We want to sell a mobile welding cell: a six-axis collaborative arm with a MIG gun, on a fixture cart that one person can roll to the job. It's for small fabrication shops that weld batches of 20 to 200 brackets and frames and can't find welders. We build it, and welding dealers sell and look after it. So a dealer's fitter must be able to change one joint of the arm on site with hand tools. Count on 300 cells a year. I want parts and labour under €25,000, power source included.

The arm needs 1300 mm reach from the shoulder to the last joint, and 12.5 kg payload with the gun counted in. Base and shoulder should turn at 120°/s, the other joints at 180°/s. Keep the tool side to ISO 9409-1-50-4-M6. The foot has to fit the pedestals customers own: four M8 on a 170 mm circle, with two 8 mm dowels on the same circle. Our controller stays a separate cabinet. It gives 48 V, 18 A continuous and 25 A for seconds, plus an RS-485 bus; the arm should typically draw 350 W. Spatter and grinding dust get everywhere, so the arm should be IP54.

The cart carries the 250 A power source we already buy (240 × 600 × 455 mm, 22 kg). Its work surface has to take the usual 16 mm fixtures on a 50 mm grid, at 0.8 to 1.05 m height. The whole cell must stand in 1.6 × 1.1 m with the arm folded in, not counting leads to the wall and the controller, and weigh under 300 kg. I'd also like a low place at one end to put things down. People will stand on it, so it must take 1000 N at its edge.

# The design

**What the brief asks of the joints**

The payload sets the arm. Stretched level, 12.5 kg at 1.3 m asks 12.5 × 9.81 × 1.304 = 160 N m of the shoulder. The arm's own weight brings that to an estimated 276 N m, and the elbow to 133 N m. The wrist can hold the flange √(119.85² + 116.55²) = 167 mm from its first axis, which is 20 N m plus the wrist's own weight.

For the cart, the cases are the stretched arm, a person on the low shelf, and rolling. I take 300 N on the handle and 50 N of pull from the gun's hose.

**Where the arm stands**

An arm in the middle of the table would cover the best working area. It stands near the front right corner instead, 475 mm right of centre and 200 mm forward. The farthest fixture bore is then √(1050² + 550²) = 1185 mm away in plan, inside the bare arm's reach.

With the screw feet set, tipping is no problem. About 200 kg of cart and equipment resist with 200 × 9.81 × 0.311 = 610 N m about the front feet, against the arm's 276 N m. With a person on the shelf's edge as well, the right feet see 1000 × 0.267 + 276 = 543 N m, against 200 × 9.81 × 0.518 = 1016 N m.

**Three joint sizes, one layout**

One joint size for all six axes would be simplest to stock. But the large gear and motor weigh 3.6 kg and the small ones 0.7 kg. One large joint at the wrist would add 2.9 × 9.81 × 1.18 = 34 N m at the shoulder, which has only 5 N m to spare. So there are three sizes, 149, 120 and 90 mm across, with the same layout inside.

Direct drive fails at once: the 94 mm shoulder motor gives 3.8 N m without end. A strain wave gear of 101 to 1 closes the gap and leaves a hollow centre. Counting three quarters of the motor's torque at the output, and the load at the flange's face:

- Base, shoulder: 3.8 × 101 × 0.75 = 288 N m; the gear allows 281 on average. Need: 276 at the shoulder; the base turns about a vertical axis and lifts nothing.
- Elbow: 1.9 × 101 × 0.75 = 144 N m; the gear allows 140. Need: 133.
- Wrists: 0.42 × 101 × 0.75 = 32 N m, which I rate at 31; the gear allows 51. Need: 20 plus the wrist's weight.

The motors turn at 2020 rpm for 120°/s and 3030 rpm for 180°/s. A crossed roller bearing in each gear unit carries the link. The parking brake is a spoked ring that a spring-loaded pin catches. It slips at 3.3 × 101 = 333 N m in the large joint, above the load it holds and below the gear's repeated peak of 433 N m. In the elbow, 1.5 × 101 = 152 N m, set to within a tenth, could fall to 136 and drop a load centred 100 mm in front of the flange, which asks 149. So the elbow's brake slips at 1.7 × 101 = 172 N m: a tenth less, 154, is still above that estimate, and a tenth more stays below its gear's 204.

**Links and housings**

The upper tube is 6061, 108 mm across with a 4 mm wall, bored to 3.75 mm at its ends. At the joint's peak of 330 N m it sees 330,000 / 30,900 = 11 MPa in bending. Turned ends are bonded in and pinned, so that the pins set the two joints parallel.

The six housings differ. Milling them from solid turns most of each block into chips, and die casting needs six expensive tools for 300 castings a year each. Sand casting in A356 suits the cost aim. It asks for 3.5 to 4 mm walls, draft and cored passages, with the bearing and gear seats milled afterwards.

**Couplings a dealer can open**

Each link plugs a spigot into a collar and is held by radial countersunk screws, 18 × M4 on the large size. One screw stands 5° off the pitch, so the parts go together one way only. A stretched rubber band covers the screws, and a PTFE ring closes the moving gap. Under each polypropylene cap are the drive board and latching plugs.

**Hose outside, wires inside**

The gun's hose is 46 mm thick, while the cable tubes through the joints have bores of 15, 10 and 8 mm. The hose therefore runs outside, sliding through two supports. Only 48 V and the bus pass through the joints, as loose fine-stranded wires that twist in the tubes without slip rings. A cloth jacket keeps spatter off the arm from the elbow outward.

**Keeping 250 A out of the arm**

The welding current returns through the bare table top. The arm's steel plate stands on 10 mm of acetal, and its four M16 bolts run in insulating bushes. Otherwise current could return through the arm's earth wire.

**The cart**

The top is 1200 × 750 × 16 mm steel with 360 bores, and weighs 104 kg. A top filling the whole 1.6 × 1.1 m would weigh about 203 kg drilled and take the cell to about 344 kg. A 25 mm plate of the present size would reach about 303 kg. Both break the 300 kg limit. The top is laser-cut, milled on both faces, reamed to 16.05 mm in its bores, blackened and oiled, because paint would insulate it.

Below it, folded S235 sheet bolts together: a 3 mm tray, 3 mm rails and 4 mm legs. At 300 a year this needs no press tools. The power source stands on the tray with about 170 mm of air up to the rails. A yellow pegboard with bins fills the other bay. Castors roll the cart, and four screw feet hold it still. On plain castors it could roll from under someone who steps up before the feet are set. So all four are of one kind that locks in wheel and swivel when its pedal is pressed down. After rolling lengthwise the pedals lie under the tray, with at most 42 mm above them, too little for a shoe. Turned outward, they stand 265 + 108 − 329 = 44 mm clear of it. So the cart is first pushed about 100 mm backward, which swings the front pedals out, and both are pressed. With these two locked it can't roll.

The low shelf is 6 mm S355 with a tongue bolted under the tray. A person at its edge gives 1000 N × 254 mm at the outer screws. That is 116 MPa across the 364 mm left between the holes, against a yield of 355; 3 mm sheet would see 466 MPa.

**Bought parts**

Gears, motors, bearings, encoder rings, solenoids, castors, gun and power source are bought. The shop makes what joins them.

**Order of assembly and service**

The cart goes up from the tray: castors, divider, legs, pegboard, rails, shelf, handle, top. Each joint is built and wired on the bench. The base joint is coupled to its foot there too, because its leads are tied through the foot's open sole. The rest of the arm follows outward, then caps, jacket, gun and hose.

To change a joint, the fitter takes off hose and jacket where they cover it, opens the caps, unplugs the wires, rolls the bands off and undoes the radial screws. Before that, a prop standing in the table's bores must carry the links beyond the joint, or they drop; it has yet to be worked out. The harness that twists in a joint leaves with it. The base joint comes off together with its foot.

**Check against the brief**

Still missing from the model below are the stronger joint drives, the service prop and a seal under the foot. All three hold up its release.

- Reach: met by the bare arm, 612.7 + 571.55 + 119.85 = 1304 mm. How far the elbow can stretch with the hose on has to be worked out.
- Payload: missed, even at the flange's face. The shoulder's margin is 5 N m, by an estimate without the hose's weight and pull. Holding the flange 47 mm farther out, with the wrist at an angle, adds 6 N m and slightly exceeds the continuous rating, though not the 330 N m peak. 12.5 kg on top of the gun is too much to hold without end. All this counts the load at the flange's face. With its centre 100 mm in front, the wrist needs 12.5 × 9.81 × √(0.120² + 0.217²) = 30 N m plus its own weight, which exceeds its 31 N m. Shoulder and elbow then get 12.5 × 9.81 × (0.248 − 0.120) = 16 N m more: 292 and 149, above their 281 and 140. The wrists need a stronger motor, and shoulder and elbow a stronger motor and gear; their weight and size have to be worked out with the hose counted in, as they load the shoulder further. The brakes of shoulder and elbow hold at least 300 and 154 N m, too little above the estimated 292 and 149 to be sure, and have to be counted again with the hose and the heavier drives.
- Speeds: to be tested at 2020 and 3030 rpm.
- Tool flange: met, four M6 on 50 mm with a 63 mm spigot.
- Foot pattern: met in size, four M8 and two 8 mm dowels on 170 mm. I drew the dowels 45° from the bolts, which the buyer has yet to confirm.
- 16 mm grid: met, 16.05 mm bores every 50 mm.
- Supply: built for 48 V and 18 A; two contacts a pole bear 2 × 14 = 28 A, above the 25 A peak, and RS-485 has its own twisted pair. The typical 350 W is to be tested.
- IP54: open. The foot's open sole needs its seal first, then the arm is to be tested.
- Collaborative use: contact forces are to be tested to ISO/TS 15066.
- Power source: met, its 240 × 600 mm stand in a bay of 515 × 652 mm.
- Work height: met, 914 mm.
- Floor space: met, 1429 mm from handle to shelf, and about 0.9 m deep with the hose behind.
- Mass: met by estimate, 245 kg.
- Rolled by one person: to be tested, on four swivel castors.
- 1000 N on the shelf: to be tested. The plate holds it at the middle of its edge; at a corner the load twists the plate as well, and the tray's end flange is more highly stressed.
- Joint change with hand tools: missed until there is a prop. Its height and saddle, and the arm's pose, have to be worked out for each joint and then tried with a fitter.
- 300 a year: the processes suit it. Large sheet pieces need their edges broken with brushes before bending, which costs labour.
- €25,000: not costed. Shared joint parts, sand castings and folded sheet serve it.

Some limits stay open. The outside hose allows wrist 1 only about −40° to +35° from its working position, so the controller must enforce that, and the buyer must say whether the usual brackets and frames can be welded within it. The wires twist hardest in the wrists and need a life test. The oiled top will rust if it is neglected, so the manual must call for oiling.

design.py (build123d, millimetres) builds the pieces and their assembly, and ends with product, the parts list, where each made piece names the folder of its shop programs. Its other words: bodies: what moves as one, the first standing still; joins: how the copies of a body hold; joints: a tree, each at 0 in the pose drawn; stops: copies that meet at the end of a range; couples: gears, screws, belts and cables; followers: pushed along until they touch; springs: their two ends; cables: drawn only; order: each copy with the way it comes from, and how far; show: about six seconds of the product at work; carries: the load of its use; yearly: how many are made in a year; spec: the ratings, loads, sizes and flows of such a product; drives: what moves each axis; tools: tool points with their payload; harnesses: wires and cables with their ends, holds and runs, cut to length. Part 1 of 4:

FILE: design.py
"""Mobile MIG welding cell: a six-axis collaborative arm of 1300 mm reach on a perforated fixture cart."""

import math
from dataclasses import dataclass
from functools import cache

from build123d import *


# ---------------------------------------------------------------- the arm's skeleton
SHOULDER_HEIGHT, UPPER_ARM, FOREARM = 180.7, 612.7, 571.55
UPPER_OFFSET, FORE_OFFSET, WRIST_OFFSET = 176, 39, 174.15  # sideways from the base axis
WRIST_2_LENGTH, FLANGE_LENGTH = 119.85, 116.55
POSE = {"base": 80, "shoulder": 18, "elbow": 99, "wrist 1": -37, "wrist 2": -90, "wrist 3": 180}  # from the upright arm
ELBOW_FOLD = 160  # the elbow's module turns 360 each way like the others, but beyond this the wrist meets the shoulder
PAYLOAD = 12.5  # kg

# ---------------------------------------------------------------- what all joints share
RATIO = 101  # 200 and 202 teeth, output from the circular spline
OUTPUT_SEAT = 3  # the circular spline's face, inside the housing's mouth
BAND_T, BAND_GRIP, SLIDE_GAP, SLIDE_T = 1.5, 0.3, 1, 0.8
SLIP, SPIGOT_PLAY, BOND, PRESS = 0.04, 0.1, 0.05, 0.02  # clearance of pilots and spigots, glue line and interference, on diameter
K5, BEARING_BOND = 0.006, 0.02  # the bearings' journals, over size; the rear bearing's seat, for retaining compound
WAVE_H, WAVE_PRESS, WAVE_T = 1, 0.2, 0.3  # the front bearing's wave washer: working height, drawn into the ring, strip
SNAP_DEPTH, SNAP_T, SNAP_W = 0.4, 1.2, 1.6  # the snap ring behind the rear bearing
SHIELD_T = 1.2  # the wall between the gear's grease and the motor
STAR_Z, STAR_T, THRUST_T, SHIM_T = 2.5, 2, 1, 0.5  # brake ring above the housing's deck, its thrust washer, and the shim that sets its slip
SPOKES, SPOKE_END, SPOKE_LAND, SPOKE_BEVEL, SPOKE_BLEND = 3, 4, 1.5, 1.8, 6
PIN_D, PIN_GUIDE, PIN_COLLAR, PIN_STEM, PIN_TOP, PIN_STROKE = 4, 12, 10, 3, 8, 2.5
PIN_BUSH, PIN_BOSS, SPRING_HOLE = 7, 15, 4.2
SPRING_D, SPRING_WIRE, SPRING_COILS, SPRING_FITTED, SPRING_FREE = 3.6, 0.25, 12, 7, 12  # 0.22 N on the engaged pin, 0.44 N on the released one
SOLENOID_D, SOLENOID_H, SOLENOID_OHMS = 11, 18, 24
SOLENOID_PUSH = (0.55, 0.8)  # N at the start of its stroke, hot and cold: the 6 V coil gets 12 V for 0.1 s, and is then held at a third of that
BOARD_POST, BOARD_T, GUARD_POST, GUARD_T = 12, 1.6, 8, 1.5
READER_T, READER_GAP, TRACK_T, TRACK_LIP, HUB_T = 1.6, 0.4, 3, 0.5, 3.5  # a shoulder sets each encoder ring's gap
PULLER_M, PULLER_OFF, PULLER_GROOVE = 2, 2.2, 1  # the output ring's puller threads, and how far they lie from its bore; the motor ring's groove
TAB_W, TAB_H, TAB_OFF = 4, 11, 3  # the guard's tab for a cable tie, and how far the wires' middle lies from it
CUP_T, BUSH_SLIT = 1.5, 0.1  # the cup in the guard, for the cable tube's bearing and the wires' bush
MOUTH_SEAT, MOUTH_OUT, MOUTH_WALL = 2, 2.5, 4  # the nylon ring at the cable tube's mouth
RIB_W, BOSS_D, DRAFT = 5, 10, 1.5
LEAD_NOTCH, LEAD_ROOM = 16, 3.5  # the open notch for the motor's leads, and how far it reaches inside of them
ODD_SCREW = 5  # one screw of each coupling stands so many degrees off the pitch, so that it goes together one way only
CAP_WALL, CAP_SEAT, CAP_BEAD, GASKET_GAP, GASKET_T = 2.4, 9.9, 1.2, 2, 2.4
PITCH = {2: 0.4, 2.5: 0.45, 3: 0.5, 4: 0.7, 5: 0.8, 6: 1, 8: 1.25, 10: 1.5, 12: 1.75, 16: 2}
CLEAR = {2.5: 2.9, 3: 3.4, 4: 4.5, 5: 5.5, 6: 6.6, 8: 9, 12: 13, 16: 17}
HEAD = {2.5: 4.5, 3: 5.5, 4: 7, 5: 8.5, 6: 10, 8: 13, 12: 18, 16: 24}  # ISO 4762 heads, ISO 4032 flats
KEY = {2.5: 2, 3: 2.5, 4: 3, 5: 4, 6: 5, 8: 6, 16: 14}
NUT = {6: 5.2, 8: 6.8, 12: 10.8, 16: 14.8}
SUNK = 0.25  # countersunk heads lie this far under a round face


@dataclass(frozen=True)
class Size:
    """One of the three joint sizes. Heights are measured inward from the housing's output face."""
    name: str
    d: float  # housing
    wall: float
    gap: float  # from the output face to the shoulder of the next port
    collar_wall: float
    top: float  # crown of the cap, from the port's axis
    rim: tuple  # the cap's rim opposite the port, at the middle and at the port
    post_r: float
    post_angles: tuple
    m: int  # screw size
    count: int  # screws in each circle
    screw_lengths: tuple  # gear, output
    coupling: tuple  # its radial screws: size, length, count, height over the collar's root
    gear: int
    gear_d: float
    gear_pcd: float
    ring_d: float
    ring_pcd: float
    ring_w: float
    roller_w: float
    brim: float
    motor_d: float
    stack: float
    overhang: float
    stator_bore: float
    rotor_bore: float
    bearing: tuple  # bore, outside, width
    cam_bore: float
    seal: tuple  # shaft, outside, width
    tail: float
    flats: float
    circlip: tuple  # DIN 471: groove, thickness, lug height, back, plier hole, lug width, gap
    disc: tuple  # disc spring: outside, bore, thickness, free height, fitted height
    shim_d: float  # DIN 988
    spoke_root: float
    slip: float  # N m at the motor shaft
    track_d: float
    tube_d: float
    tube_bearing: tuple
    cup_h: float
    bush_bore: float
    deck: float
    pin_angle: float

    port_d = property(lambda s: s.d - 1)
    collar_d = property(lambda s: s.port_d - 2 * BAND_T)
    collar = property(lambda s: s.gap - SLIDE_GAP)
    spigot_d = property(lambda s: s.collar_d - 2 * s.collar_wall)
    throat_d = property(lambda s: s.spigot_d - 4)
    ledge = property(lambda s: OUTPUT_SEAT + s.ring_w + 1 + s.roller_w + s.brim)
    floor = property(lambda s: s.ledge + 2 * s.m + 5)
    stack_top = property(lambda s: s.ledge + 2 + s.overhang + s.stack)
    shield_d = property(lambda s: s.motor_d + 4)
    front_seat = property(lambda s: OUTPUT_SEAT - s.bearing[2])
    rear_seat = property(lambda s: s.stack_top + s.overhang + 1.5)
    lip = property(lambda s: s.rear_seat + s.bearing[2])
    barrel_r = property(lambda s: s.motor_d / 2 + 4)
    pin_r = property(lambda s: s.motor_d / 2 + 5)
    winding_top = property(lambda s: s.stack_top + s.overhang)
    lead_r = property(lambda s: (s.stator_bore + s.motor_d - 1) / 4)
    board = property(lambda s: s.deck + BOARD_POST)
    board_r = property(lambda s: s.post_r + 4.5)
    board_flat = property(lambda s: s.post_r - 5)  # wires pass the board on the port's side
    guard = property(lambda s: s.board + BOARD_T + GUARD_POST)
    tube_bore = property(lambda s: s.tube_bearing[0] - 2)
    cup_d = property(lambda s: s.tube_bearing[1] + 2 * CUP_T)
    bush_hole = property(lambda s: s.tube_bore + 1)
    mouth_d = property(lambda s: s.tube_bore + 2 * MOUTH_WALL)
    brake_seat = property(lambda s: s.deck + STAR_Z - s.disc[4] - SHIM_T)


LARGE = Size("Large", d=149, wall=4, gap=14, collar_wall=4.5, top=89, rim=(26, 42, 76), post_r=63, post_angles=(45, 135, 225, 315),
             m=5, count=12, screw_lengths=(35, 35), coupling=(4, 12, 18, 6),
             gear=32, gear_d=142, gear_pcd=132, ring_d=110, ring_pcd=100, ring_w=14, roller_w=24, brim=3.5,
             motor_d=94, stack=28, overhang=5.5, stator_bore=63, rotor_bore=51, bearing=(30, 42, 7), cam_bore=33, seal=(37, 47, 4), tail=25, flats=23.5,
             circlip=(23.9, 1.2, 4.4, 3, 2, 4, 4.2), disc=(38, 25.4, 1, 2, 1.5), shim_d=35, spoke_root=10, slip=3.3,
             track_d=34, tube_d=19, tube_bearing=(17, 23, 4), cup_h=24, bush_bore=4.6, deck=97, pin_angle=270)
MEDIUM = Size("Medium", d=120, wall=4, gap=12, collar_wall=4, top=74, rim=(21, 34, 61), post_r=48, post_angles=(45, 135, 225, 315),
              m=4, count=12, screw_lengths=(30, 25), coupling=(3, 10, 18, 5),
              gear=25, gear_d=110, gear_pcd=102, ring_d=85, ring_pcd=77, ring_w=10, roller_w=20, brim=3,
              motor_d=76, stack=23, overhang=5, stator_bore=51, rotor_bore=40, bearing=(25, 37, 7), cam_bore=28, seal=(32, 42, 4), tail=20, flats=18.8,
              circlip=(19, 1.2, 4, 2.6, 2, 4, 3.6), disc=(31, 20.4, 0.8, 1.6, 1.2), shim_d=28, spoke_root=10, slip=1.7,
              track_d=29, tube_d=15, tube_bearing=(12, 18, 4), cup_h=10, bush_bore=3.4, deck=83, pin_angle=270)
SMALL = Size("Small", d=90, wall=3.5, gap=10, collar_wall=3, top=60, rim=(17, 27, 46), post_r=35, post_angles=(60, 180, 300),
             m=3, count=8, screw_lengths=(25, 20), coupling=(2.5, 8, 12, 4.5),
             gear=17, gear_d=80, gear_pcd=74, ring_d=60, ring_pcd=54, ring_w=6.5, roller_w=16, brim=3,
             motor_d=50, stack=14, overhang=4, stator_bore=35, rotor_bore=26, bearing=(17, 26, 5), cam_bore=19, seal=(24, 32, 4), tail=14, flats=13.3,
             circlip=(13.4, 1, 3.5, 2.1, 1.7, 3.4, 3.3), disc=(23, 14.2, 0.5, 1.2, 0.85), shim_d=20, spoke_root=7, slip=0.55,
             track_d=24, tube_d=11, tube_bearing=(10, 15, 4), cup_h=16, bush_bore=2.7, deck=62, pin_angle=270)


@dataclass(frozen=True)
class Module:
    """A joint: its size, and how far its output face and its port's shoulder lie from where the two axes cross."""
    name: str
    size: Size
    out: float
    port: float

    cap_post = property(lambda j: round(j.out + j.size.top - CAP_SEAT - j.size.guard - GUARD_T))


SHOULDER = Module("Shoulder", LARGE, 76, 76)
BASE = Module("Base", LARGE, 86, UPPER_OFFSET - SHOULDER.out - LARGE.gap)
ELBOW = Module("Elbow", MEDIUM, 62, 62)
WRIST_1 = Module("Wrist 1", SMALL, 75, 52)
WRIST_2 = Module("Wrist 2", SMALL, 50, WRIST_OFFSET - FORE_OFFSET - WRIST_1.out - SMALL.gap)
WRIST_3 = Module("Wrist 3", SMALL, 65, WRIST_2_LENGTH - WRIST_2.out - SMALL.gap)
BLEND = 8  # between a housing's barrel and its port

# ---------------------------------------------------------------- base, tubes, tool flange
FOOT_D, FOOT_SKIRT, FOOT_PCD, FOOT_HOLE, FOOT_POCKET, FOOT_BOLT_SEAT = 190, 22, 170, 8.5, 24, 15.5
FOOT_H = SHOULDER_HEIGHT - BASE.out - LARGE.gap
FOOT_BOLTS, FOOT_DOWELS, DOWEL_D = (45, 135, 225, 315), (0, 180), 8  # degrees round the base
FOOT_SEAT, FOOT_SEAT_DEPTH, SEAT_LEAD = DOWEL_D + 0.02, 10, 0.5  # the dowels' seats in the sole, and their lead-in
SLOT_RUN, SLOT_PLAY = 2, 0.03  # the second dowel of foot and torch clamp stands in a slot that points at the first: its room along and across
INLET_ANGLE, INLET_Z, INLET_THREAD = 90, 12, 16  # the arm cable's socket
INLET = Rot(0, 0, INLET_ANGLE) * Pos(FOOT_D / 2 - 1, 0, INLET_Z) * Rot(0, 90, 0)
UPPER_TUBE, FORE_TUBE = (108, 4), (86, 3)  # diameter, wall
LAP, LAP_PLAY, LAP_LAND, LAP_SKIM = 30, 0.3, 10, 0.5  # bonded length inside a tube; glue line; the land that centres it; bored out of the tube
LAP_PIN = (4, 6)  # clocks each end in its tube
LAP_PIN_ANGLES = {"Shoulder": 180, "Elbow": 180, "Forearm": 90, "Wrist": 90}
FLARES = {"Shoulder": (LARGE, UPPER_TUBE, 48), "Elbow": (MEDIUM, UPPER_TUBE, 30), "Forearm": (MEDIUM, FORE_TUBE, 42), "Wrist": (SMALL, FORE_TUBE, 24)}
BEND_R = UPPER_OFFSET - FORE_OFFSET - ELBOW.out - MEDIUM.gap  # the forearm's elbow bend
UPPER_TUBE_L = UPPER_ARM - SHOULDER.port - ELBOW.port - FLARES["Shoulder"][2] - FLARES["Elbow"][2]
FORE_TUBE_L = FOREARM - BEND_R - WRIST_1.port - FLARES["Forearm"][2] - FLARES["Wrist"][2]
TOOL_SPIGOT, TOOL_SPIGOT_H, TOOL_RECESS, TOOL_PCD, TOOL_DOWEL, TOOL_PLATE = 63, 6.5, 31.5, 50, 6, 14  # ISO 9409-1-50-4-M6
TOOL_H = FLANGE_LENGTH - WRIST_3.out - SMALL.gap
FLEX_Z, FLEX_T, FLEX_D, FLEX_PCD, FLEX_RIM, FLEX_HUB, FLEX_HUB_PCD = 21.5, 6, 75, 66, 58, 32, 22  # force sensor
FLEX_SPOKE, FLEX_REACH, FLEX_BLADE, FLEX_SLOT, FLEX_CORNER = 6.5, 26.5, 1.2, (22, 2), 1.8  # a spoke's width and end, its blade
TOOL_POST, TOOL_SOCKET_Z, TOOL_THREAD = 5, 35.5, 9.5
SMALL_DOWEL, DOWEL_SEAT, PIN_PLAY = (4, 10), 6.5, 0.01  # in sensor and torch clamp; how deep it is pressed in; its play in the other piece

# ---------------------------------------------------------------- welding equipment
CLOTH = 1
BRACKET_T, BRACKET_W, BRACKET_R, BRACKET_PAD, BRACKET_ARM, BRACKET_ANGLE = 8, 60, 12, 34, 132, 55
GUN_D, GUN_HANDLE, GUN_REAR, NECK_D, NECK_R, NECK_ANGLE, NECK_LEGS, NOZZLE_L = 30, 145, 85, 16, 50, 32, (22, 26), 76
CLAMP_H, CLAMP_D, CLAMP_TAIL, CLAMP_LUG, CLAMP_SLIT, CLAMP_SLANT = 22, 46, 36, 35, 2, 45
PILOT_H, PILOT_STEM, BRACKET_DOWEL, GUN_KEY_R = 5, 12, 14, 19  # what locates bracket and gun
HOSE_D, SUPPORT_W, SUPPORT_BORE, STRAP_W, STRAP_T, LINER_T = 46, 36, 47, 9, 0.8, 1.5
SUPPORTS = {"Upper arm": (UPPER_TUBE[0] + 2 * LINER_T, 490, 150), "Forearm": (FORE_TUBE[0] + 2 * CLOTH, 298, 108)}  # on diameter, along the link, off its axis
WELDER, WELDER_AT, WELDER_FEET = (240, 600, 455), (-262, 8), 10

# ---------------------------------------------------------------- cart
TOP, TOP_Z, GRID, GRID_COUNT, BORE = (1200, 750, 16), 914, 50, (24, 15), 16.05  # 16 mm fixture system
PLATE, PLATE_AT, PLATE_BOLTS = (200, 240, 10), (475, -200), (100, 200)
INSULATOR_T, INSULATOR_BUSH = 10, (20, 32, 2)  # keep the welding current out of the arm and its earth wire; the bolts' bushes: sleeve, flange, its thickness
FRAME_X, FRAME_Y, FRAME_TOP = 560, 333, TOP_Z - TOP[2]
LEG, LEG_T, LEG_FOOT = (80, 40), 4, 85
SHEET, RAIL_H, RAIL_FLANGE = 3, 98, 50
EDGE_BREAK, OPEN_HOLE = 0.3, 20  # on both sides of the sheet pieces: round the outline, and round holes wider than this
INNER_X, INNER_Y = FRAME_X - LEG_T, FRAME_Y - LEG_T
TRAY_Z, TRAY_H = 155, 50
REAR_SHELF_Z, REAR_SHELF_T, REAR_SHELF_RIM = 450, 2, 30
DIVIDER_X, DIVIDER_FLANGE = -38, 28
PEG_T, PEG_Y, PEG_Z, PEG_PITCH, PEG_HOLE, PEG_LIP = 1.5, -195, (282, 860), 38, 10, 35
BIN, BIN_PITCH, BIN_Z, BIN_COUNT, BIN_RAIL_LIFT = (104, 118, 72), 112, 300, 5, 174
RACK_Z, RACK_H, RACK_NOTCH, RACK_PITCH = 490, 70, (10, 18), 50
HANDLE_D, HANDLE_SPAN, HANDLE_OUT, HANDLE_Z, HANDLE_BRACKET = 28, 270, 68, 838, 30
SHELF_X, SHELF_T = 785, 6
SHELF_TONGUE, SHELF_ROWS, SHELF_PITCH = (220, 390), (25, 200), 106  # under the tray, so that the shelf bears a person; its screws
CASTOR_AT, CASTOR_D, CASTOR_W, CASTOR_PLATE, CASTOR_HOLES, CASTOR_TRAIL = (375, 265), 125, 37, (100, 85, 3), (80, 60), 38
FOOT_AT, FOOT_BLOCK, FOOT_STUD = (INNER_X - 38, INNER_Y - 18), (76, 36, 12), (28, 100)

UP = (Align.CENTER, Align.CENTER, Align.MIN)
DOWN = (Align.CENTER, Align.CENTER, Align.MAX)


# ================================================================ sketches and patterns
def outline(*corners, plane=Plane.XY):
    """A sketch through corners (u, v); a third entry such as "C0.5" or "R6" chamfers or rounds that corner."""
    with BuildSketch(plane) as sketch:
        with BuildLine():
            Polyline(*[c[:2] for c in corners], close=True)
        make_face()
        for u, v, edge in (c for c in corners if len(c) == 3):
            corner = sketch.vertices().sort_by_distance((u, v, 0))[0]
            (chamfer if edge[0] == "C" else fillet)(corner, float(edge[1:]))
    return sketch.sketch


def section(*corners):
    """Half the section of a round piece, through corners (diameter, z)."""
    return outline(*[(c[0] / 2, *c[1:]) for c in corners], plane=Plane.XZ)


def turned(sketch):
    with BuildPart() as piece:
        revolve(sketch, Axis.Z)
    return piece.part


def ring(bore, d, z0, z1):
    return turned(section((bore, z0), (d, z0), (d, z1), (bore, z1)))


def polar(r, angle):
    return r * math.cos(math.radians(angle)), r * math.sin(math.radians(angle))


def bolt_circle(pcd, count, start=None):
    start = 180 / count if start is None else start
    return [polar(pcd / 2, start + 360 * k / count) for k in range(count)]


def at_height(points, z):
    return [Pos(x, y, z) for x, y in points]


def coupling_seats(s):
    """The heads of a coupling's radial screws, round a collar that stands on z = 0. They keep 1.5 hole diameters from its free edge."""
    *_, count, height = s.coupling
    angles = [360 * (k + 0.5) / count + ODD_SCREW * (k == 0) for k in range(count)]
    return [Rot(0, 0, angle) * Pos(s.collar_d / 2 - SUNK, 0, height) * Rot(0, 90, 0) for angle in angles]


def countersink(m, depth):
    """What a countersunk hole for an ISO 10642 screw takes away."""
    head = 2.24 * m
    return turned(section((0, -depth), (CLEAR[m], -depth), (CLEAR[m], (CLEAR[m] - head) / 2), (head + 0.8, 0.4), (0, 0.4)))


def dowel_slot(d, depth):
    """What the slot for a dowel takes away, along x and under z = 0, with its lead-in."""
    with BuildPart() as room:
        with BuildSketch():
            SlotCenterToCenter(SLOT_RUN, d + SLOT_PLAY + 2 * SEAT_LEAD)
        extrude(amount=-SEAT_LEAD, taper=45)
        with BuildSketch():
            SlotCenterToCenter(SLOT_RUN, d + SLOT_PLAY)
        extrude(amount=-depth)
    return room.part


@cache
def collar(s):
    """The collar on a port: it takes the next piece's spigot, and the sealing band covers its screws."""
    with BuildPart() as piece:
        revolve(section((s.spigot_d, 0), (s.collar_d, 0), (s.collar_d, s.collar), (s.spigot_d, s.collar, "C0.4")), Axis.Z)
        with Locations(*coupling_seats(s)):
            add(countersink(s.coupling[0], s.collar_wall + 1), mode=Mode.SUBTRACT)
    return piece.part


def coupling_depth(s):
    """How deep a coupling screw's thread goes into a spigot."""
    m, length, *_ = s.coupling
    return length + SUNK - s.collar_wall + 1.5 * PITCH[m]


# ================================================================ the arm's skin
def rim_arc(s):
    """Centre (x, z) and radius of the arc on which housing and cap meet."""
    arc = Edge.make_three_point_arc(*[(x * s.d / 2, z) for x, z in zip((-1, 0, 1), s.rim)])
    return arc.arc_center.X, arc.arc_center.Y, arc.radius


def rim_height(s, x):
    cx, cz, radius = rim_arc(s)
    return cz - math.sqrt(radius ** 2 - (x - cx) ** 2)


@cache
def above_rim(s, lift=0.0):
    reach = 0.75 * s.d
    points = [(x, rim_height(s, x) + lift) for x in (-reach, 0, reach)]
    with BuildPart() as room:
        with BuildSketch(Plane.XZ):
            with BuildLine():
                ThreePointArc(*points)
                Polyline(points[2], (reach, 2 * s.d), (-reach, 2 * s.d), points[0])
            make_face()
        extrude(amount=reach, both=True)
    return room.part


@cache
def tee(d, port_d, blend):
    """A barrel along z with a port along x blended into it, both longer than any housing."""
    with BuildPart() as body:
        Cylinder(d / 2, 2 * d, rotation=(0, 0, 180))
        Cylinder(port_d / 2, 0.85 * d, rotation=(0, 90, 0), align=UP)
        fillet(body.edges().filter_by(GeomType.BSPLINE), blend)
    return body.part


def posts(s):
    return [polar(s.post_r, a) for a in s.post_angles]


def rear_bore(s, z):
    """The cored inside of the barrel, with a degree of draft."""
    return s.d - 2 * s.wall - 2 * math.tan(math.radians(1.05)) * (s.rim[2] - z)


@cache
def rear_room(j):
    """The cored room under the cap, which runs down round the motor barrel between its ribs."""
    s, slope = j.size, 2 * math.tan(math.radians(DRAFT))
    floor, deck, mouth = s.floor - j.out, s.deck - j.out, s.rim[2] + 40
    with BuildPart() as room:
        revolve(section((0, deck), (2 * s.barrel_r, deck), (2 * s.barrel_r + slope * (deck - floor), floor, "R3"),
                        (rear_bore(s, floor), floor, "R3"), (rear_bore(s, mouth), mouth), (0, mouth)), Axis.Z)
        for r, angle, boss, slim in [*((s.post_r, a, BOSS_D, s.post_r - s.barrel_r > BOSS_D) for a in s.post_angles), (s.pin_r, s.pin_angle, PIN_BOSS, True)]:
            with BuildSketch(Plane.XY.offset(deck).rotated((0, 0, angle))):
                with Locations((s.d / 4 + 10, 0)):
                    Rectangle(s.d / 2 - 10, RIB_W if slim else BOSS_D - 2)
            extrude(amount=floor - deck - 1, taper=-DRAFT, mode=Mode.SUBTRACT)
            if slim:  # slim ribs carry a boss
                with Locations((*polar(r, angle), deck)):
                    Cone((boss + slope * (deck - floor)) / 2, boss / 2, deck - floor + 1, align=DOWN, mode=Mode.SUBTRACT)
    return room.part


@cache
def port_room(j):
    """The cored way from the port into the rear room; the wall round the gear stays closed."""
    s, slope = j.size, 2 * math.tan(math.radians(DRAFT))
    floor, inner = s.floor - j.out, s.d - 2 * s.wall - 5
    with BuildPart() as room:
        with Locations(Rot(0, 90, 0)):
            Cone((s.throat_d - slope * j.port) / 2, (s.throat_d + slope * 40) / 2, j.port + 40, align=UP)
        revolve(section((0, -s.d), (s.d - 2, -s.d), (s.d - 2, floor - 2), (inner, floor + 1.5), (inner, s.d), (0, s.d)).rotate(Axis.Z, 180), Axis.Z,
                mode=Mode.SUBTRACT)
    return room.part


def brake_pin_hole():
    """The reamed seat of the pin's bush, and under it the spring's pocket."""
    floor = -PIN_GUIDE - SPRING_FITTED
    return turned(section((0, 0), (PIN_BUSH, 0), (PIN_BUSH, -PIN_GUIDE), (SPRING_HOLE, -PIN_GUIDE - 0.8), (SPRING_HOLE, floor), (0, floor)))


def lead_notch(s):
    """The centres of the notch's round ends, toward the port. The stator's leads go ahead of it through here, and are then laid outward under the brake ring."""
    return s.lead_r - LEAD_ROOM + LEAD_NOTCH / 2, s.barrel_r + 1


def make_housing(j):
    s, bearing_d = j.size, j.size.bearing[1]
    face = Pos(0, 0, -j.out)
    with BuildPart() as housing:
        add(tee(s.d, s.port_d, BLEND))
        split(bisect_by=Plane.XY.offset(-j.out))
        split(bisect_by=Plane.YZ.offset(j.port), keep=Keep.BOTTOM)
        add(above_rim(s), mode=Mode.SUBTRACT)
        add(rear_room(j), mode=Mode.SUBTRACT)
        add(port_room(j), mode=Mode.SUBTRACT)
        with Locations(Pos(j.port, 0, 0) * Rot(0, 90, 0)):
            add(collar(s))
        gear_seat, shield = s.gear_d + BOND, s.ledge + SHIELD_T
        revolve(face * section((0, 0), (gear_seat + 0.8, 0), (gear_seat, 0.4), (gear_seat, s.ledge), (s.shield_d, s.ledge, "C0.4"), (s.shield_d, shield),
                               (s.motor_d + BOND, shield, "C0.4"), (s.motor_d + BOND, s.stack_top), (s.motor_d - 2, s.stack_top), (s.motor_d - 2, s.rear_seat),
                               (bearing_d + BEARING_BOND, s.rear_seat, "C0.4"), (bearing_d + BEARING_BOND, s.lip), (bearing_d - 5, s.lip),
                               (bearing_d - 5, s.deck + 1), (0, s.deck + 1)), Axis.Z, mode=Mode.SUBTRACT)
        with Locations(face):
            with Locations(*at_height(bolt_circle(s.gear_pcd, s.count), s.ledge)):
                Cylinder(s.m / 2, s.m + 4, align=UP, mode=Mode.SUBTRACT)
            with Locations(*at_height(posts(s), s.deck)):
                Cylinder(1.5, 7, align=DOWN, mode=Mode.SUBTRACT)
            with Locations((*polar(s.pin_r, s.pin_angle), s.deck)):
                add(brake_pin_hole(), mode=Mode.SUBTRACT)
        inner, outer = lead_notch(s)
        with BuildSketch(Plane.XY.offset(s.winding_top - j.out)), Locations(((inner + outer) / 2, 0)):
            SlotCenterToCenter(outer - inner, LEAD_NOTCH)
        extrude(amount=s.deck + 1 - s.winding_top, mode=Mode.SUBTRACT)
    return housing.part


def cap_body(s, inset):
    """The cap's dome, or the room under it."""
    edge, crown, lean = 9 - inset, s.d / 60, math.tan(math.radians(1))
    r, top = s.d / 2 + 0.3 - inset, s.top - inset
    shoulder = (r - lean * (top - crown - s.rim[0]), top - crown)
    with BuildPart() as body:
        with BuildSketch(Plane.XZ) as half:
            with BuildLine():
                Polyline((0, top), (0, 0), (r + lean * s.rim[0], 0), shoulder)
                TangentArc((0, top), shoulder, tangent=(1, 0))
            make_face()
            fillet(half.vertices().sort_by_distance((*shoulder, 0))[0], edge)
        revolve(axis=Axis.Z)
    return body.part


@cache
def cap_outside(s):
    floor = s.top - CAP_SEAT + 2
    with BuildPart() as outside:
        with Locations((0, 0, s.rim[0] - 2)):  # the bead along the rim
            Cone(s.d / 2 + 0.3 + CAP_BEAD, s.d / 2 + 0.3 + CAP_BEAD - math.tan(math.radians(1)) * s.top, s.top, align=UP)
        add(above_rim(s, GASKET_GAP + 3), mode=Mode.SUBTRACT)
        add(cap_body(s, 0))
        with Locations(*at_height(posts(s), floor)):
            Cone(3.4, 3.8, 12, align=UP, mode=Mode.SUBTRACT)
    return outside.part


@cache
def cap_inside(s):
    with BuildPart() as inside:
        add(cap_body(s, CAP_WALL))
        with Locations(*at_height(posts(s), s.top - CAP_SEAT)):  # the screws' bosses
            Cone(5, 5.4, 12, align=UP, mode=Mode.SUBTRACT)
            Cylinder(CLEAR[3] / 2, 2, align=UP)
    return inside.part


def make_cap(s):
    with BuildPart() as cap:
        add(cap_outside(s))
        add(above_rim(s, GASKET_GAP), mode=Mode.INTERSECT)
        add(cap_inside(s), mode=Mode.SUBTRACT)
    return cap.part


def gasket_sizes(s):
    """Inside and outside diameter."""
    return s.d - 9, s.d - 0.4


def make_gasket(s):
    """Lies on the housing's rim; its lip stands inside the cap."""
    with BuildPart() as gasket:
        add(ring(*gasket_sizes(s), 0, s.top))
        add(above_rim(s, GASKET_T), mode=Mode.SUBTRACT)
        add(cap_body(s, CAP_WALL))
        Cylinder(s.d / 2 - 4.4, s.top, align=UP, mode=Mode.SUBTRACT)
        add(above_rim(s, GASKET_T + 2), mode=Mode.SUBTRACT)
        add(above_rim(s), mode=Mode.INTERSECT)
    return gasket.part


def make_band(s):
    """Moulded tighter and wider than its seat, so that it grips the collar and presses the slide ring on."""
    return ring(s.collar_d - 2 * BAND_GRIP, s.port_d, 0, BAND_GRIP + s.gap - SLIDE_T)


def make_slide_ring(s):
    return ring(s.spigot_d + 0.6, s.port_d, 0, SLIDE_T)


def foot_section(top_d=LARGE.spigot_d):
    s = LARGE
    return section((FOOT_D, 0, "C1"), (FOOT_D, FOOT_SKIRT, "R40"), (s.port_d, FOOT_H - 3), (s.port_d, FOOT_H), (s.collar_d, FOOT_H),
                   (s.collar_d, FOOT_H + s.collar),
                   (top_d, FOOT_H + s.collar, "C0.4"), (top_d, FOOT_H), (s.throat_d - 3, FOOT_H), (s.throat_d - 3, 0, "C1"))


def foot_pocket(r, reach=30):
    """The flared pocket over a base bolt on the x axis: its outline from one side, round the bolt, to the other."""
    x, (dx, dy) = FOOT_PCD / 2, polar(r, 120)
    ex, ey = polar(reach, 30)
    return [(x + dx + ex, dy + ey), (x + dx, dy), (x - r, 0), (x + dx, -dy), (x + dx + ex, -dy - ey)]


FOOT_ROUND_SEAT, FOOT_SLOT = [Rot(0, 0, angle) * Pos(FOOT_PCD / 2, 0) for angle in FOOT_DOWELS]


def make_foot():
    """One dowel places it, in a round seat; the other only clocks it, in a slot."""
    with BuildPart() as foot:
        revolve(foot_section(), Axis.Z)
        with Locations(*[Pos(0, 0, FOOT_H) * seat for seat in coupling_seats(LARGE)]):
            add(countersink(LARGE.coupling[0], LARGE.collar_wall + 1), mode=Mode.SUBTRACT)
        a, b, c, d, e = foot_pocket(8)
        for angle in FOOT_BOLTS:
            with BuildSketch(Plane.XY.offset(FOOT_POCKET).rotated((0, 0, angle))):
                with BuildLine():
                    ThreePointArc(b, c, d)
                    Polyline(d, e, a, b)
                make_face()
            extrude(amount=FOOT_H, mode=Mode.SUBTRACT)
            with Locations((*polar(FOOT_PCD / 2, angle), FOOT_POCKET)):
                CounterBoreHole(FOOT_HOLE / 2, 7, FOOT_POCKET - FOOT_BOLT_SEAT)
        with Locations(FOOT_ROUND_SEAT):
            Cylinder(FOOT_SEAT / 2, FOOT_SEAT_DEPTH, align=UP, mode=Mode.SUBTRACT)
            Cone(FOOT_SEAT / 2 + SEAT_LEAD, FOOT_SEAT / 2, SEAT_LEAD, align=UP, mode=Mode.SUBTRACT)
        with Locations(FOOT_SLOT * Rot(180, 0, 0)):
            add(dowel_slot(DOWEL_D, FOOT_SEAT_DEPTH), mode=Mode.SUBTRACT)
        with Locations(INLET):
            Cylinder(INLET_THREAD / 2, 32, align=DOWN, mode=Mode.SUBTRACT)
            Cylinder(10, 3, align=UP, mode=Mode.SUBTRACT)
    return foot.part


def lap_bore(d, wall):
    return d - 2 * wall + LAP_SKIM


def lap_pin(d, z):
    """Where a clocking pin ends, just under the tube's skin."""
    return Pos(d / 2 - SUNK, 0, z) * Rot(0, 90, 0)


def tube_end_pin(name):
    _, (tube, _), length = FLARES[name]
    return Rot(0, 0, LAP_PIN_ANGLES[name]) * lap_pin(tube, length + LAP_LAND - LAP_PIN[0])


def tube_end_section(name):
    s, (tube, wall), length = FLARES[name]
    spigot, mouth = s.spigot_d - SPIGOT_PLAY, s.spigot_d - 2 * coupling_depth(s) + 1
    land, plug = lap_bore(tube, wall) - BOND, lap_bore(tube, wall) - LAP_PLAY
    bore = min(plug - 6, mouth)
    flare = [(s.port_d, s.collar + 3, "R3"), (tube, length - 5, "R6")]
    inside = [(bore, length - 8), (mouth, s.collar + 1)] if mouth > bore else []
    return section((spigot, 0, "C0.6"), (spigot, s.collar + 0.2), (s.port_d, s.collar + 0.2), *flare, (tube, length), (land, length), (land, length + LAP_LAND),
                   (plug, length + LAP_LAND + 1), (plug, length + LAP, "C1"), (bore, length + LAP, "C0.5"), *inside, (mouth, 0, "C0.5"))


def make_tube_end(name):
    s = FLARES[name][0]
    with BuildPart() as end:
        revolve(tube_end_section(name), Axis.Z)
        with Locations(*coupling_seats(s)):
            Cylinder(s.coupling[0] / 2, s.collar_wall + coupling_depth(s) + 1, align=DOWN, mode=Mode.SUBTRACT)
        with Locations(tube_end_pin(name)):
            Cylinder(LAP_PIN[0] / 2, 2 * LAP_PIN[1], align=DOWN, mode=Mode.SUBTRACT)
    return end.part


def arm_tube_section(d, wall, length):
    bore, seat, depth = d - 2 * wall, lap_bore(d, wall), LAP + 2
    return section((seat, 0, "C0.4"), (d, 0), (d, length), (seat, length, "C0.4"), (seat, length - depth), (bore, length - depth - 1), (bore, depth + 1),
                   (seat, depth))


def arm_tube_pins(d, length):
    inset = LAP_LAND - LAP_PIN[0]
    return [lap_pin(d, z) for z in (inset, length - inset)]


def make_arm_tube(d, wall, length):
    """Its two pin holes lie in one line, which sets the joints at its ends parallel."""
    with BuildPart() as tube:
        revolve(arm_tube_section(d, wall, length), Axis.Z)
        with Locations(*arm_tube_pins(d, length)):
            Cylinder(LAP_PIN[0] / 2, 2 * LAP_PIN[1], mode=Mode.SUBTRACT)
    return tube.part


def make_tube(d, wall, length):
    return ring(d - 2 * wall, d, 0, length)


def bend_body(d):
    """A quarter turn from the elbow's axis (z) into the forearm's (x)."""
    with BuildPart() as body:
        with BuildSketch(Plane.XY.offset(BEND_R).rotated((0, 0, 180))):
            Circle(d / 2)
        revolve(axis=Axis((BEND_R, 0, BEND_R), (0, -1, 0)), revolution_arc=90)
    return body.part


BEND_PORTS = (Pos(0, 0, BEND_R), Pos(BEND_R, 0, 0) * Rot(0, 90, 0))


def make_elbow_bend():
    with BuildPart() as bend:
        add(bend_body(MEDIUM.port_d))
        add(bend_body(MEDIUM.throat_d + 1), mode=Mode.SUBTRACT)
        with Locations(*BEND_PORTS):
            add(collar(MEDIUM))
    return bend.part


# ================================================================ inside a joint; z is the height over the output face
def output_flange_section(s):
    seat, tube, spigot, neck, floor = s.bearing[1], s.tube_bearing[0], s.spigot_d - SPIGOT_PLAY, s.ring_d + 6, s.front_seat - WAVE_H
    return section((spigot, -s.gap, "C0.6"), (spigot, -0.4), (neck, -0.4), (neck, OUTPUT_SEAT + 2, "C0.5"), (s.ring_d + SLIP, OUTPUT_SEAT + 2, "C0.5"),
                   (s.ring_d + SLIP, OUTPUT_SEAT), (seat, OUTPUT_SEAT, "C0.4"), (seat, floor), (tube, floor, "C0.3"), (tube, MOUTH_SEAT - s.gap),
                   (s.mouth_d, MOUTH_SEAT - s.gap), (s.mouth_d, -s.gap, "C0.3"))


def output_head(s):
    return s.m + 0.5 - s.gap


def make_output_flange(s):
    with BuildPart() as flange:
        revolve(output_flange_section(s), Axis.Z)
        with Locations(*at_height(bolt_circle(s.ring_pcd, s.count, 0), output_head(s))):
            Cylinder(CLEAR[s.m] / 2, OUTPUT_SEAT - output_head(s), align=UP, mode=Mode.SUBTRACT)
            Cylinder(HEAD[s.m] / 2 + 0.5, s.gap, align=DOWN, mode=Mode.SUBTRACT)
        with Locations(*[Pos(0, 0, -s.gap) * seat for seat in coupling_seats(s)]):
            Cylinder(s.coupling[0] / 2, s.collar_wall - SUNK + coupling_depth(s), align=DOWN, mode=Mode.SUBTRACT)
    return flange.part


def rotor_span(s):
    return s.stack_top - s.stack - 2, s.stack_top + 2


def circlip_z(s):
    return s.deck + STAR_Z + STAR_T + THRUST_T


def motor_track_z(s):
    return s.board - READER_T - READER_GAP - TRACK_T


def output_track_z(s):
    return s.board + BOARD_T + READER_T + READER_GAP


def flats_z(s):
    return circlip_z(s) - THRUST_T - 0.3


def shaft_grooves(s):
    """Diameter, from and to: for the rear bearing's snap ring, and for the brake's circlip (DIN 471)."""
    return [(s.bearing[0] - 2 * SNAP_DEPTH, s.lip, s.lip + SNAP_T + 0.05), (s.circlip[0], circlip_z(s) - 0.1, circlip_z(s) + s.circlip[1])]


def motor_shaft_section(s):
    journal, (low, high), cam_end = s.bearing[0] + K5, rotor_span(s), OUTPUT_SEAT + s.ring_w
    cam, seat, tail, end = s.cam_bore + 2 * PRESS, s.rotor_bore - BOND, s.tail + PRESS, motor_track_z(s) + TRACK_T - TRACK_LIP
    return section((journal, s.front_seat, "C0.4"), (journal, OUTPUT_SEAT), (cam, OUTPUT_SEAT, "C0.3"), (cam, cam_end), (s.seal[0], cam_end, "C0.8"),
                   (s.seal[0], low - 2), (s.rotor_bore + 3, low - 2), (s.rotor_bore + 3, low), (seat, low), (seat, high, "C0.5"), (s.cam_bore, high),
                   (s.cam_bore, s.rear_seat), (journal, s.rear_seat), (journal, s.brake_seat, "C0.3"), (tail, s.brake_seat), (tail, end, "C0.3"),
                   (s.tube_d + 1, end), (s.tube_d + 1, s.front_seat))


def make_motor_shaft(s):
    """The rear bearing locates it both ways: its inner ring between shoulder and snap ring, its outer ring bonded in against the housing's lip.
    The lip takes the wave generator's thrust (210 N at the most); the front bearing floats on the wave washer."""
    with BuildPart() as shaft:
        revolve(motor_shaft_section(s), Axis.Z)
        for d, z0, z1 in shaft_grooves(s):
            add(ring(d, d + 3, z0, z1), mode=Mode.SUBTRACT)
        with Locations((0, 0, flats_z(s))), GridLocations(s.flats + 4, 0, 2, 1):
            Box(4, s.tail, BOARD_POST, align=UP, mode=Mode.SUBTRACT)
    return shaft.part


def make_snap_ring(s):
    bore = s.bearing[0] - 2 * SNAP_DEPTH - 4 * PRESS  # it grips the groove's floor
    with BuildPart() as clip:
        add(ring(bore, bore + 2 * SNAP_W, 0, SNAP_T))
        with Locations((0, bore / 2)):
            Box(2, 4 * SNAP_W, 4 * SNAP_T, mode=Mode.SUBTRACT)
    return clip.part


def grease_shield_section(s):
    (shaft, seat, width), d = s.seal, s.shield_d - BOND
    return section((seat, -width, "C0.4"), (seat + 4, -width, "C0.3"), (seat + 4, 0), (d, 0), (d, SHIELD_T, "C0.3"), (shaft + 2, SHIELD_T), (shaft + 2, 0),
                   (seat, 0))


def make_grease_shield(s):
    """With its shaft seal it closes the gear's room toward the motor; the sealed front bearing closes the other end."""
    return turned(grease_shield_section(s))


def make_shaft_seal(s):
    shaft, d, width = s.seal
    lip = shaft - 0.2
    return turned(section((shaft + 2, 0), (d, 0, "C0.3"), (d, -width), (d - 2.4, -width), (d - 2.4, -1.2), (shaft + 3.4, -1.2), (shaft + 1.8, 0.4 - width),
                          (lip, 0.4 - width), (lip, 1 - width)))


def cable_tube_section(s):
    (d, _, width), foot, track = s.tube_bearing, s.front_seat - WAVE_H, output_track_z(s)
    seat, journal, start, end = d + 1.5 * PRESS, d - PRESS, MOUTH_SEAT - s.gap, s.guard - CUP_T + width
    return section((s.tube_bore, start, "R0.5"), (seat, start, "C0.3"), (seat, foot), (s.tube_d, foot), (s.tube_d, track), (seat, track),
                   (seat, track + HUB_T), (journal, track + HUB_T + 0.5), (journal, end, "C0.3"), (s.tube_bore, end, "R0.5"))


def make_cable_tube(s):
    """Brings the output's angle back to the board. It is pressed into the output flange up to its shoulder, and its far end runs in a ball bearing."""
    return turned(cable_tube_section(s))


def mouth_ring_section(s):
    bore, d = s.tube_bore - 0.4, s.mouth_d - SPIGOT_PLAY
    return section((bore, MOUTH_SEAT, "R0.5"), (d, MOUTH_SEAT, "C0.4"), (d, -MOUTH_OUT, "R0.8"), (bore, -MOUTH_OUT, "R3"))


def make_mouth_ring(s):
    """The wires bend off over its rounded lip, and touch no metal edge."""
    return turned(mouth_ring_section(s))


def bearing_cup_section(s):
    (_, seat, width), d, roof = s.tube_bearing, s.cup_d - BOND, s.cup_h - CUP_T
    return section((seat - K5 * 2, -CUP_T, "C0.3"), (s.cup_d + 4, -CUP_T, "C0.3"), (s.cup_d + 4, 0), (d, 0), (d, s.cup_h, "C0.5"), (s.bush_hole, s.cup_h),
                   (s.bush_hole, roof), (seat - 2, roof), (seat - 2, width - CUP_T), (seat - K5 * 2, width - CUP_T))


def make_bearing_cup(s):
    """Its height gives the wires 158, 128 or 111 mm along the axis to twist in. The hole in its roof is wider than the cable tube's bore."""
    return turned(bearing_cup_section(s))


def make_cable_bush(s):
    """A slit rubber grommet. It is put round the wires once they are threaded, and grips them when it is pushed into the cup."""
    brim, t = s.bush_hole + 3, CUP_T
    with BuildPart() as bush:
        revolve(section((s.bush_bore, -2 * t, "R0.5"), (brim, -2 * t, "R0.8"), (brim, -t), (s.bush_hole, -t), (s.bush_hole, 0), (brim, 0), (brim, t, "R0.8"),
                        (s.bush_bore, t, "R0.5")), Axis.Z)
        Box(brim, BUSH_SLIT, brim, align=(Align.MIN, Align.CENTER, Align.CENTER), mode=Mode.SUBTRACT)
    return bush.part


def gear_pitch(s):
    return 2.54 * s.gear


def make_flexspline(s):
    d, brim = gear_pitch(s), s.gear_pcd - 2 * s.m - 2
    with BuildPart() as spline:
        revolve(section((d, OUTPUT_SEAT + 0.5), (d, s.ledge - 1.4, "R0.8"), (brim, s.ledge - 1.4), (brim, s.ledge - s.brim),
                        (s.gear_d - SLIP, s.ledge - s.brim),
                        (s.gear_d - SLIP, s.ledge, "C0.5"), (brim, s.ledge), (brim, s.ledge - 0.8), (d - 1.4, s.ledge - 0.8, "R1.4"),
                        (d - 1.4, OUTPUT_SEAT + 0.5)), Axis.Z)
        with Locations(*bolt_circle(s.gear_pcd, s.count)):
            Cylinder(CLEAR[s.m] / 2, s.ledge, align=UP, mode=Mode.SUBTRACT)
    return spline.part


def make_circular_spline(s):
    with BuildPart() as spline:
        revolve(section((gear_pitch(s) + 0.2, OUTPUT_SEAT), (s.ring_d, OUTPUT_SEAT, "C0.5"), (s.ring_d, OUTPUT_SEAT + s.ring_w),
                        (gear_pitch(s) + 0.2, OUTPUT_SEAT + s.ring_w)), Axis.Z)
        with Locations(*bolt_circle(s.ring_pcd, s.count, 0)):
            Cylinder(CLEAR[s.m] / 2, s.ledge, align=UP, mode=Mode.SUBTRACT)
    return spline.part


def make_wave_generator(s):
    # The oval cam and its thin ball bearing are drawn round, and as one
    d, z0, z1, ball = gear_pitch(s) - 1.5, OUTPUT_SEAT + 0.8, OUTPUT_SEAT + s.ring_w, s.gear / 2.5
    return turned(section((s.cam_bore, z0), (d - 3 - ball, z0), (d - 3 - ball, z0 + 1), (d - 3, z0 + 1), (d - 3, z0), (d, z0),
                          (d, z1), (d - 3, z1), (d - 3, z1 - 1), (d - 3 - ball, z1 - 1), (d - 3 - ball, z1), (s.cam_bore, z1, "C0.5")))


def roller_race(s, side):
    """The vee of the crossed rollers, seen from the inner (-1) or outer (1) ring."""
    d, z = s.ring_d + 2 + 0.05 * side, s.ledge - s.brim - s.roller_w / 2 + 2
    return [(d, z - s.m), (d + 2 * s.m, z), (d, z + s.m)]


def make_roller_outer(s):
    z0, z1, race = OUTPUT_SEAT + s.ring_w + 1, s.ledge - s.brim, roller_race(s, 1)
    with BuildPart() as outer:
        revolve(section((s.gear_d - SLIP, z1), (s.gear_d - SLIP, z0), (s.ring_d + 7, z0), (s.ring_d + 7, z0 + 3), (race[0][0], z0 + 3), *race,
                        (race[0][0], z1)), Axis.Z)
        with Locations(*bolt_circle(s.gear_pcd, s.count)):
            Cylinder(CLEAR[s.m] / 2, s.ledge, align=UP, mode=Mode.SUBTRACT)
    return outer.part


def output_thread_end(s):
    return output_head(s) + s.screw_lengths[1] + 2


def make_roller_inner(s):
    z0, z1, race, bore = OUTPUT_SEAT + s.ring_w, s.ledge - s.brim - 0.5, roller_race(s, -1), gear_pitch(s) + 4
    with BuildPart() as inner:
        revolve(section((bore, z1), (bore, z0), (race[0][0], z0), *race, (race[0][0], z1)), Axis.Z)
        with Locations(*bolt_circle(s.ring_pcd, s.count, 0)):
            Cylinder(s.m / 2, output_thread_end(s), align=UP, mode=Mode.SUBTRACT)
    return inner.part


def make_lip_seal(s):
    z, lip, d = OUTPUT_SEAT + s.ring_w + 1, roller_race(s, -1)[0][0], s.ring_d + 7
    return turned(section((lip + 1.4, z), (d, z), (d, z + 3), (d - 1.4, z + 3), (d - 1.4, z + 0.8), (lip + 2.2, z + 0.8), (lip + 1.2, z + 2.6), (lip, z + 2.6),
                          (lip, z + 2)))


def make_stator(s):
    with BuildPart() as stack:
        add(ring(s.stator_bore, s.motor_d, s.stack_top - s.stack, s.stack_top))
        with PolarLocations(s.stator_bore / 2, 18):  # slot mouths
            Box(2.4, 1.2, s.stack_top, align=UP, mode=Mode.SUBTRACT)
    return stack.part


def make_end_winding(s):
    inner, outer = s.stator_bore + 2.6, s.motor_d - 4
    with BuildPart() as winding:
        revolve(section((inner, 0), (outer, 0), (outer, s.overhang, "C1"), (inner, s.overhang, "C1")), Axis.Z)
        with Locations((0, 0, 1)), PolarLocations((inner + outer) / 4, 18, 10):  # between the coils
            Box(outer - inner, 1, s.overhang, align=UP, mode=Mode.SUBTRACT)
    return winding.part


def make_rotor(s):
    with BuildPart() as rotor:
        low, high = rotor_span(s)
        revolve(section((s.rotor_bore, low, "C0.5"), (s.stator_bore - 1.2, low), (s.stator_bore - 1.2, high), (s.rotor_bore, high)), Axis.Z)
        with PolarLocations(s.stator_bore / 2 - 0.6, 20):  # between the magnets
            Box(4, 0.5, high, align=UP, mode=Mode.SUBTRACT)
    return rotor.part


def make_bearing_ring(sizes, outer):
    # The row of balls is drawn as a ridge on the inner ring
    bore, d, width = sizes
    seat, race, ball = d if outer else bore, bore + 0.32 * (d - bore) + 0.1 * outer, (d - bore) / 4
    return turned(section((seat, 0, "C0.3"), (race, 0), (race, (width - ball) / 2), (race + ball, width / 2, f"R{ball / 3}"), (race, (width + ball) / 2),
                          (race, width), (seat, width, "C0.3")))


def preload_washer(s):
    return s.bearing[1] - 4.6, s.bearing[1] - 0.4


def make_preload_washer(s):
    wave = (WAVE_H + WAVE_PRESS - WAVE_T) / 2
    rims = [Edge.make_spline([(*polar(d / 2, a), wave + wave * math.cos(math.radians(3 * a))) for a in range(0, 360, 15)], periodic=True)
            for d in preload_washer(s)]
    with BuildPart() as washer:
        extrude(Face.make_surface_from_curves(*rims), amount=WAVE_T, dir=(0, 0, 1))
    return washer.part


def make_disc_spring(s):
    """Drawn at its fitted height. It presses the brake ring on the thrust washer with 825, 496 or 223 N. The ring is phosphated and fitted with MoS2 paste
    (friction 0.12), so that it slips at the joint's own peak torque, which is three quarters of the gear's repeated peak; the elbow's slips at 172 N m,
    so that a tenth less still holds its load."""
    d, bore, t, _, height = s.disc
    return turned(section((bore, 0), (bore + 1, 0), (d, height - t), (d, height), (d - 1, height), (bore, t)))


def make_brake_shim(s):
    """Sets the slip: each joint gets the shim, from 0.3 to 0.7 thick, with which a torque gauge on the brake ring reads its size's value to a tenth."""
    return ring(s.tail + 0.1, s.shim_d, 0, SHIM_T)

def make_thrust_washer(s):
    """The shaft's flats drive it, so that the brake ring slips on it and not on the circlip."""
    with BuildPart() as washer:
        Cylinder(s.tail / 2 + 5, THRUST_T, align=UP)
        with BuildSketch():
            Circle(s.tail / 2 + 0.1)
            Rectangle(s.flats + 0.15, 2 * s.tail, mode=Mode.INTERSECT)
        extrude(amount=THRUST_T, mode=Mode.SUBTRACT)
    return washer.part


def make_circlip(s):
    groove, t, lug, back, hole, wide, gap = s.circlip
    inner, across, hanging = groove / 2, (gap + wide) / 2, (Align.CENTER, Align.MAX)
    with BuildPart() as clip:
        with BuildSketch() as flat:
            with Locations((0, 0.2 * back)):
                Circle(inner + 0.8 * back)
            with Locations((-across, -0.6 * inner), (across, -0.6 * inner)):
                Rectangle(wide, inner + lug, align=hanging)
            Circle(inner + lug, mode=Mode.INTERSECT)
            Circle(inner, mode=Mode.SUBTRACT)
            Rectangle(gap, inner + 2 * lug, align=hanging, mode=Mode.SUBTRACT)
            fillet(flat.vertices(), 0.15 * back)
            with Locations((0, -math.sqrt((inner + lug - hole) ** 2 - across ** 2))), GridLocations(2 * across, 0, 2, 1):
                Circle(hole / 2, mode=Mode.SUBTRACT)
        extrude(amount=t)
    return clip.part


def make_brake_ring(s):
    """Light, with long tapered spokes: when the pin drops in at full speed, one spoke stops the ring's own 0.31, 0.37 or 0.10 J as a leaf spring does,
    at 850, 1010 or 740 MPa of the steel's 1450."""
    hub, tip = s.disc[0] / 2 + 0.5, s.pin_r - PIN_STEM / 2 - 0.6
    flank = [(0, s.spoke_root / 2), (hub - 1.5, s.spoke_root / 2), (tip - SPOKE_BEVEL, SPOKE_END / 2), (tip, SPOKE_LAND / 2)]
    with BuildPart() as star:
        with BuildSketch() as plan:
            Circle(hub)
            with PolarLocations(0, SPOKES):
                Polygon(*[(x, -y) for x, y in flank], *flank[::-1], align=None)
            fillet([v for v in plan.vertices() if abs(math.hypot(v.X, v.Y) - hub) < 0.01], SPOKE_BLEND)
            Circle(s.tail / 2 + 0.1, mode=Mode.SUBTRACT)
        extrude(amount=STAR_T)
    return star.part


def brake_pin_section():
    return section((0, -PIN_GUIDE), (PIN_D - 0.06, -PIN_GUIDE, "C0.2"), (PIN_D - 0.06, 0), (PIN_COLLAR, 0), (PIN_COLLAR, STAR_T), (PIN_STEM, STAR_T, "R0.5"),
                   (PIN_STEM, PIN_TOP, "C0.3"), (0, PIN_TOP))


def make_brake_pin():
    return turned(brake_pin_section())


def make_pin_bush():
    return turned(section((PIN_D, 0, "C0.3"), (PIN_BUSH + PRESS, 0), (PIN_BUSH + PRESS, -PIN_GUIDE, "C0.5"), (PIN_D, -PIN_GUIDE)))


def make_solenoid():
    """Tubular push solenoid, standing on the board; drawn switched on."""
    return turned(section((2.6, 0), (SOLENOID_D, 0), (SOLENOID_D, SOLENOID_H, "C0.5"), (0, SOLENOID_H), (0, 14 + PIN_STROKE), (5.1, 14 + PIN_STROKE), (5.1, 5),
                          (2.6, 5)))


def make_plunger():
    tip = PIN_TOP - BOARD_POST - BOARD_T
    return turned(section((0, tip), (2.5, tip), (2.5, 5), (5, 5), (5, 14), (0, 14)))


def make_motor_encoder_ring(s):
    """Pressed on until its lip meets the end of the shaft; a puller takes it off by the groove in its steel hub."""
    end, floor = TRACK_T - TRACK_LIP, s.track_d - 2 * PULLER_GROOVE
    low, high = (TRACK_T - PULLER_GROOVE) / 2, (TRACK_T + PULLER_GROOVE) / 2
    return turned(section((s.tail, 0, "C0.3"), (s.track_d, 0), (s.track_d, low), (floor, low), (floor, high), (s.track_d, high), (s.track_d, TRACK_T),
                          (s.tube_d + 1.2, TRACK_T), (s.tube_d + 1.2, end), (s.tail, end)))


def puller_seats(s):
    return at_height(bolt_circle(s.tube_bearing[0] + 2 * PULLER_OFF, 2), HUB_T)


def make_output_encoder_ring(s):
    """Pressed onto the cable tube up to its shoulder. For a change of board a bridge puller, which stands on the tube's end, draws it off by the two
    threads in its hub, inside the track. The motor's ring stays on meanwhile, and gives back the zero that was stored when the arm was calibrated."""
    bore = s.tube_bearing[0]
    with BuildPart() as track:
        revolve(section((bore, 0, "C0.3"), (s.track_d, 0), (s.track_d, HUB_T), (bore, HUB_T)), Axis.Z)
        with Locations(*puller_seats(s)):
            Hole(PULLER_M / 2)
    return track.part


def make_reader():
    with BuildPart() as reader:
        Box(4, 5, READER_T, align=UP)
    return reader.part


def reader_x(s):
    return 1.5 - s.track_d / 2


def plugs(s):
    """Where the board's sockets stand: power and bus through the shaft (J1, J3) and through the port (J2, J4), and the motor (J5)."""
    if s is SMALL:
        x = s.board_flat - 7
        return {"J1": (9 - s.post_r, 9.5), "J3": (8 - s.post_r, -9), "J2": (x, -3.5), "J4": (x, -12.5), "J5": (x, 9)}
    x = s.board_flat - 9
    return {"J1": (9 - s.post_r, 8), "J3": (9 - s.post_r, -8), "J2": (x, -3), "J4": (x + 2, -13.5), "J5": (x, 11)}


def contacts(s, ref):
    """How many contacts, each with its own wire, a power socket has for each pole, or the motor's for each phase."""
    if ref == "J5":
        return 1 if s is SMALL else 2
    return 4 if s is LARGE or s is MEDIUM and ref == "J2" else 2


def plus_net(s, ref):
    return "+48V_OUT" if ref == "J1" and s in FUSES else "+48V"


def tie_point(s):
    """Where the wires from the port come up past the board's flat, and are tied to the guard's tab."""
    return s.board_flat + 4, -6


def make_drive_board(s):
    with BuildPart() as board:
        with BuildSketch():
            Circle(s.board_r)
            with Locations((s.board_flat, 0)):
                Rectangle(s.d, s.d, align=(Align.MIN, Align.CENTER), mode=Mode.SUBTRACT)
            Circle(s.tube_d / 2 + 1, mode=Mode.SUBTRACT)
            with Locations(*posts(s), polar(s.pin_r, s.pin_angle)):
                Circle(1.6, mode=Mode.SUBTRACT)
        extrude(amount=BOARD_T)
    return board.part


def make_guard(s):
    """Carries the bearing cup, and keeps the wires off the output encoder. The cable tube centres it before its posts are tightened."""
    hub, x, y = s.track_d / 2 + 2, tie_point(s)[0], tie_point(s)[1] - TAB_OFF
    with BuildPart() as guard:
        with BuildSketch() as plan:
            Circle(hub)
            for angle in s.post_angles:
                with Locations(polar(s.post_r / 2, angle)):
                    SlotCenterToCenter(s.post_r, 8, rotation=angle)
            fillet([v for v in plan.vertices() if math.hypot(v.X, v.Y) < hub + 1 and abs(v.Y) > 0.1], 2)
            with BuildLine(mode=Mode.PRIVATE):
                finger = RadiusArc(posts(s)[-1], (x, y - 5.5), -s.board_r)
            SlotArc(finger, TAB_W + 0.5)
            Circle(s.cup_d / 2, mode=Mode.SUBTRACT)
            with Locations(*posts(s)):
                Circle(CLEAR[3] / 2, mode=Mode.SUBTRACT)
        extrude(amount=GUARD_T)
        extrude(folded([(y - 5.5, 0), (y, 0), (y, TAB_H)], GUARD_T, GUARD_T, Plane.YZ.offset(x)), amount=TAB_W / 2, both=True)
        with Locations((x, y, TAB_H)):  # its head keeps the tie on
            Box(TAB_W + 2, GUARD_T, 2, align=(Align.CENTER, Align.MAX, Align.MAX))
    return guard.part


# ================================================================ tool flange and force sensor; z is the height over the flange's face
TOOL_HOLES, FLEX_HOLES, HUB_HOLES = bolt_circle(TOOL_PCD, 4), bolt_circle(FLEX_PCD, 4), bolt_circle(FLEX_HUB_PCD, 4)
FLEX_DOWELS, HUB_DOWELS = bolt_circle(FLEX_PCD, 2, 90), bolt_circle(FLEX_HUB_PCD + 2, 2, 0)  # they centre the flange and carry the last joint's torque
FLEX_SLOT_R = FLEX_REACH + FLEX_BLADE + FLEX_SLOT[1] / 2
TOOL_POSTS = [polar(FLEX_PCD / 2, a) for a in (0, 118, 242)]
TOOL_SOCKET = Pos(1 - SMALL.port_d / 2, 0, TOOL_SOCKET_Z) * Rot(0, -90, 0)
TOOL_BOSS, TOOL_RIM, TOOL_SEAL = 40, 11, (78, 2)  # the seal lies outside all holes


def tool_flange_section():
    d = SMALL.port_d
    return section((TOOL_SPIGOT - SLIP / 2, 0, "C0.6"), (TOOL_SPIGOT - SLIP / 2, TOOL_SPIGOT_H), (d, TOOL_SPIGOT_H, "C2"), (d, TOOL_RIM),
                   (TOOL_SEAL[0], TOOL_RIM), (TOOL_SEAL[0], TOOL_PLATE, "C0.3"), (TOOL_BOSS, TOOL_PLATE),
                   (TOOL_BOSS, FLEX_Z - 1, "C1"), (FLEX_HUB, FLEX_Z - 1), (FLEX_HUB, FLEX_Z), (0, FLEX_Z), (0, TOOL_SPIGOT_H), (TOOL_RECESS, TOOL_SPIGOT_H),
                   (TOOL_RECESS, 0, "C0.5"))


def make_tool_flange():
    with BuildPart() as flange:
        revolve(tool_flange_section(), Axis.Z)
        with Locations(*TOOL_HOLES):
            Cylinder(3, TOOL_THREAD, align=UP, mode=Mode.SUBTRACT)
        with Locations((-TOOL_PCD / 2, 0)):
            Cylinder((TOOL_DOWEL + PIN_PLAY) / 2, 7, align=UP, mode=Mode.SUBTRACT)
        with Locations(*at_height(HUB_HOLES, FLEX_Z)):
            Cylinder(2.5, TOOL_THREAD, align=DOWN, mode=Mode.SUBTRACT)
        with Locations(*at_height(HUB_DOWELS, FLEX_Z)):
            Cylinder(SMALL_DOWEL[0] / 2, DOWEL_SEAT, align=DOWN, mode=Mode.SUBTRACT)
    return flange.part
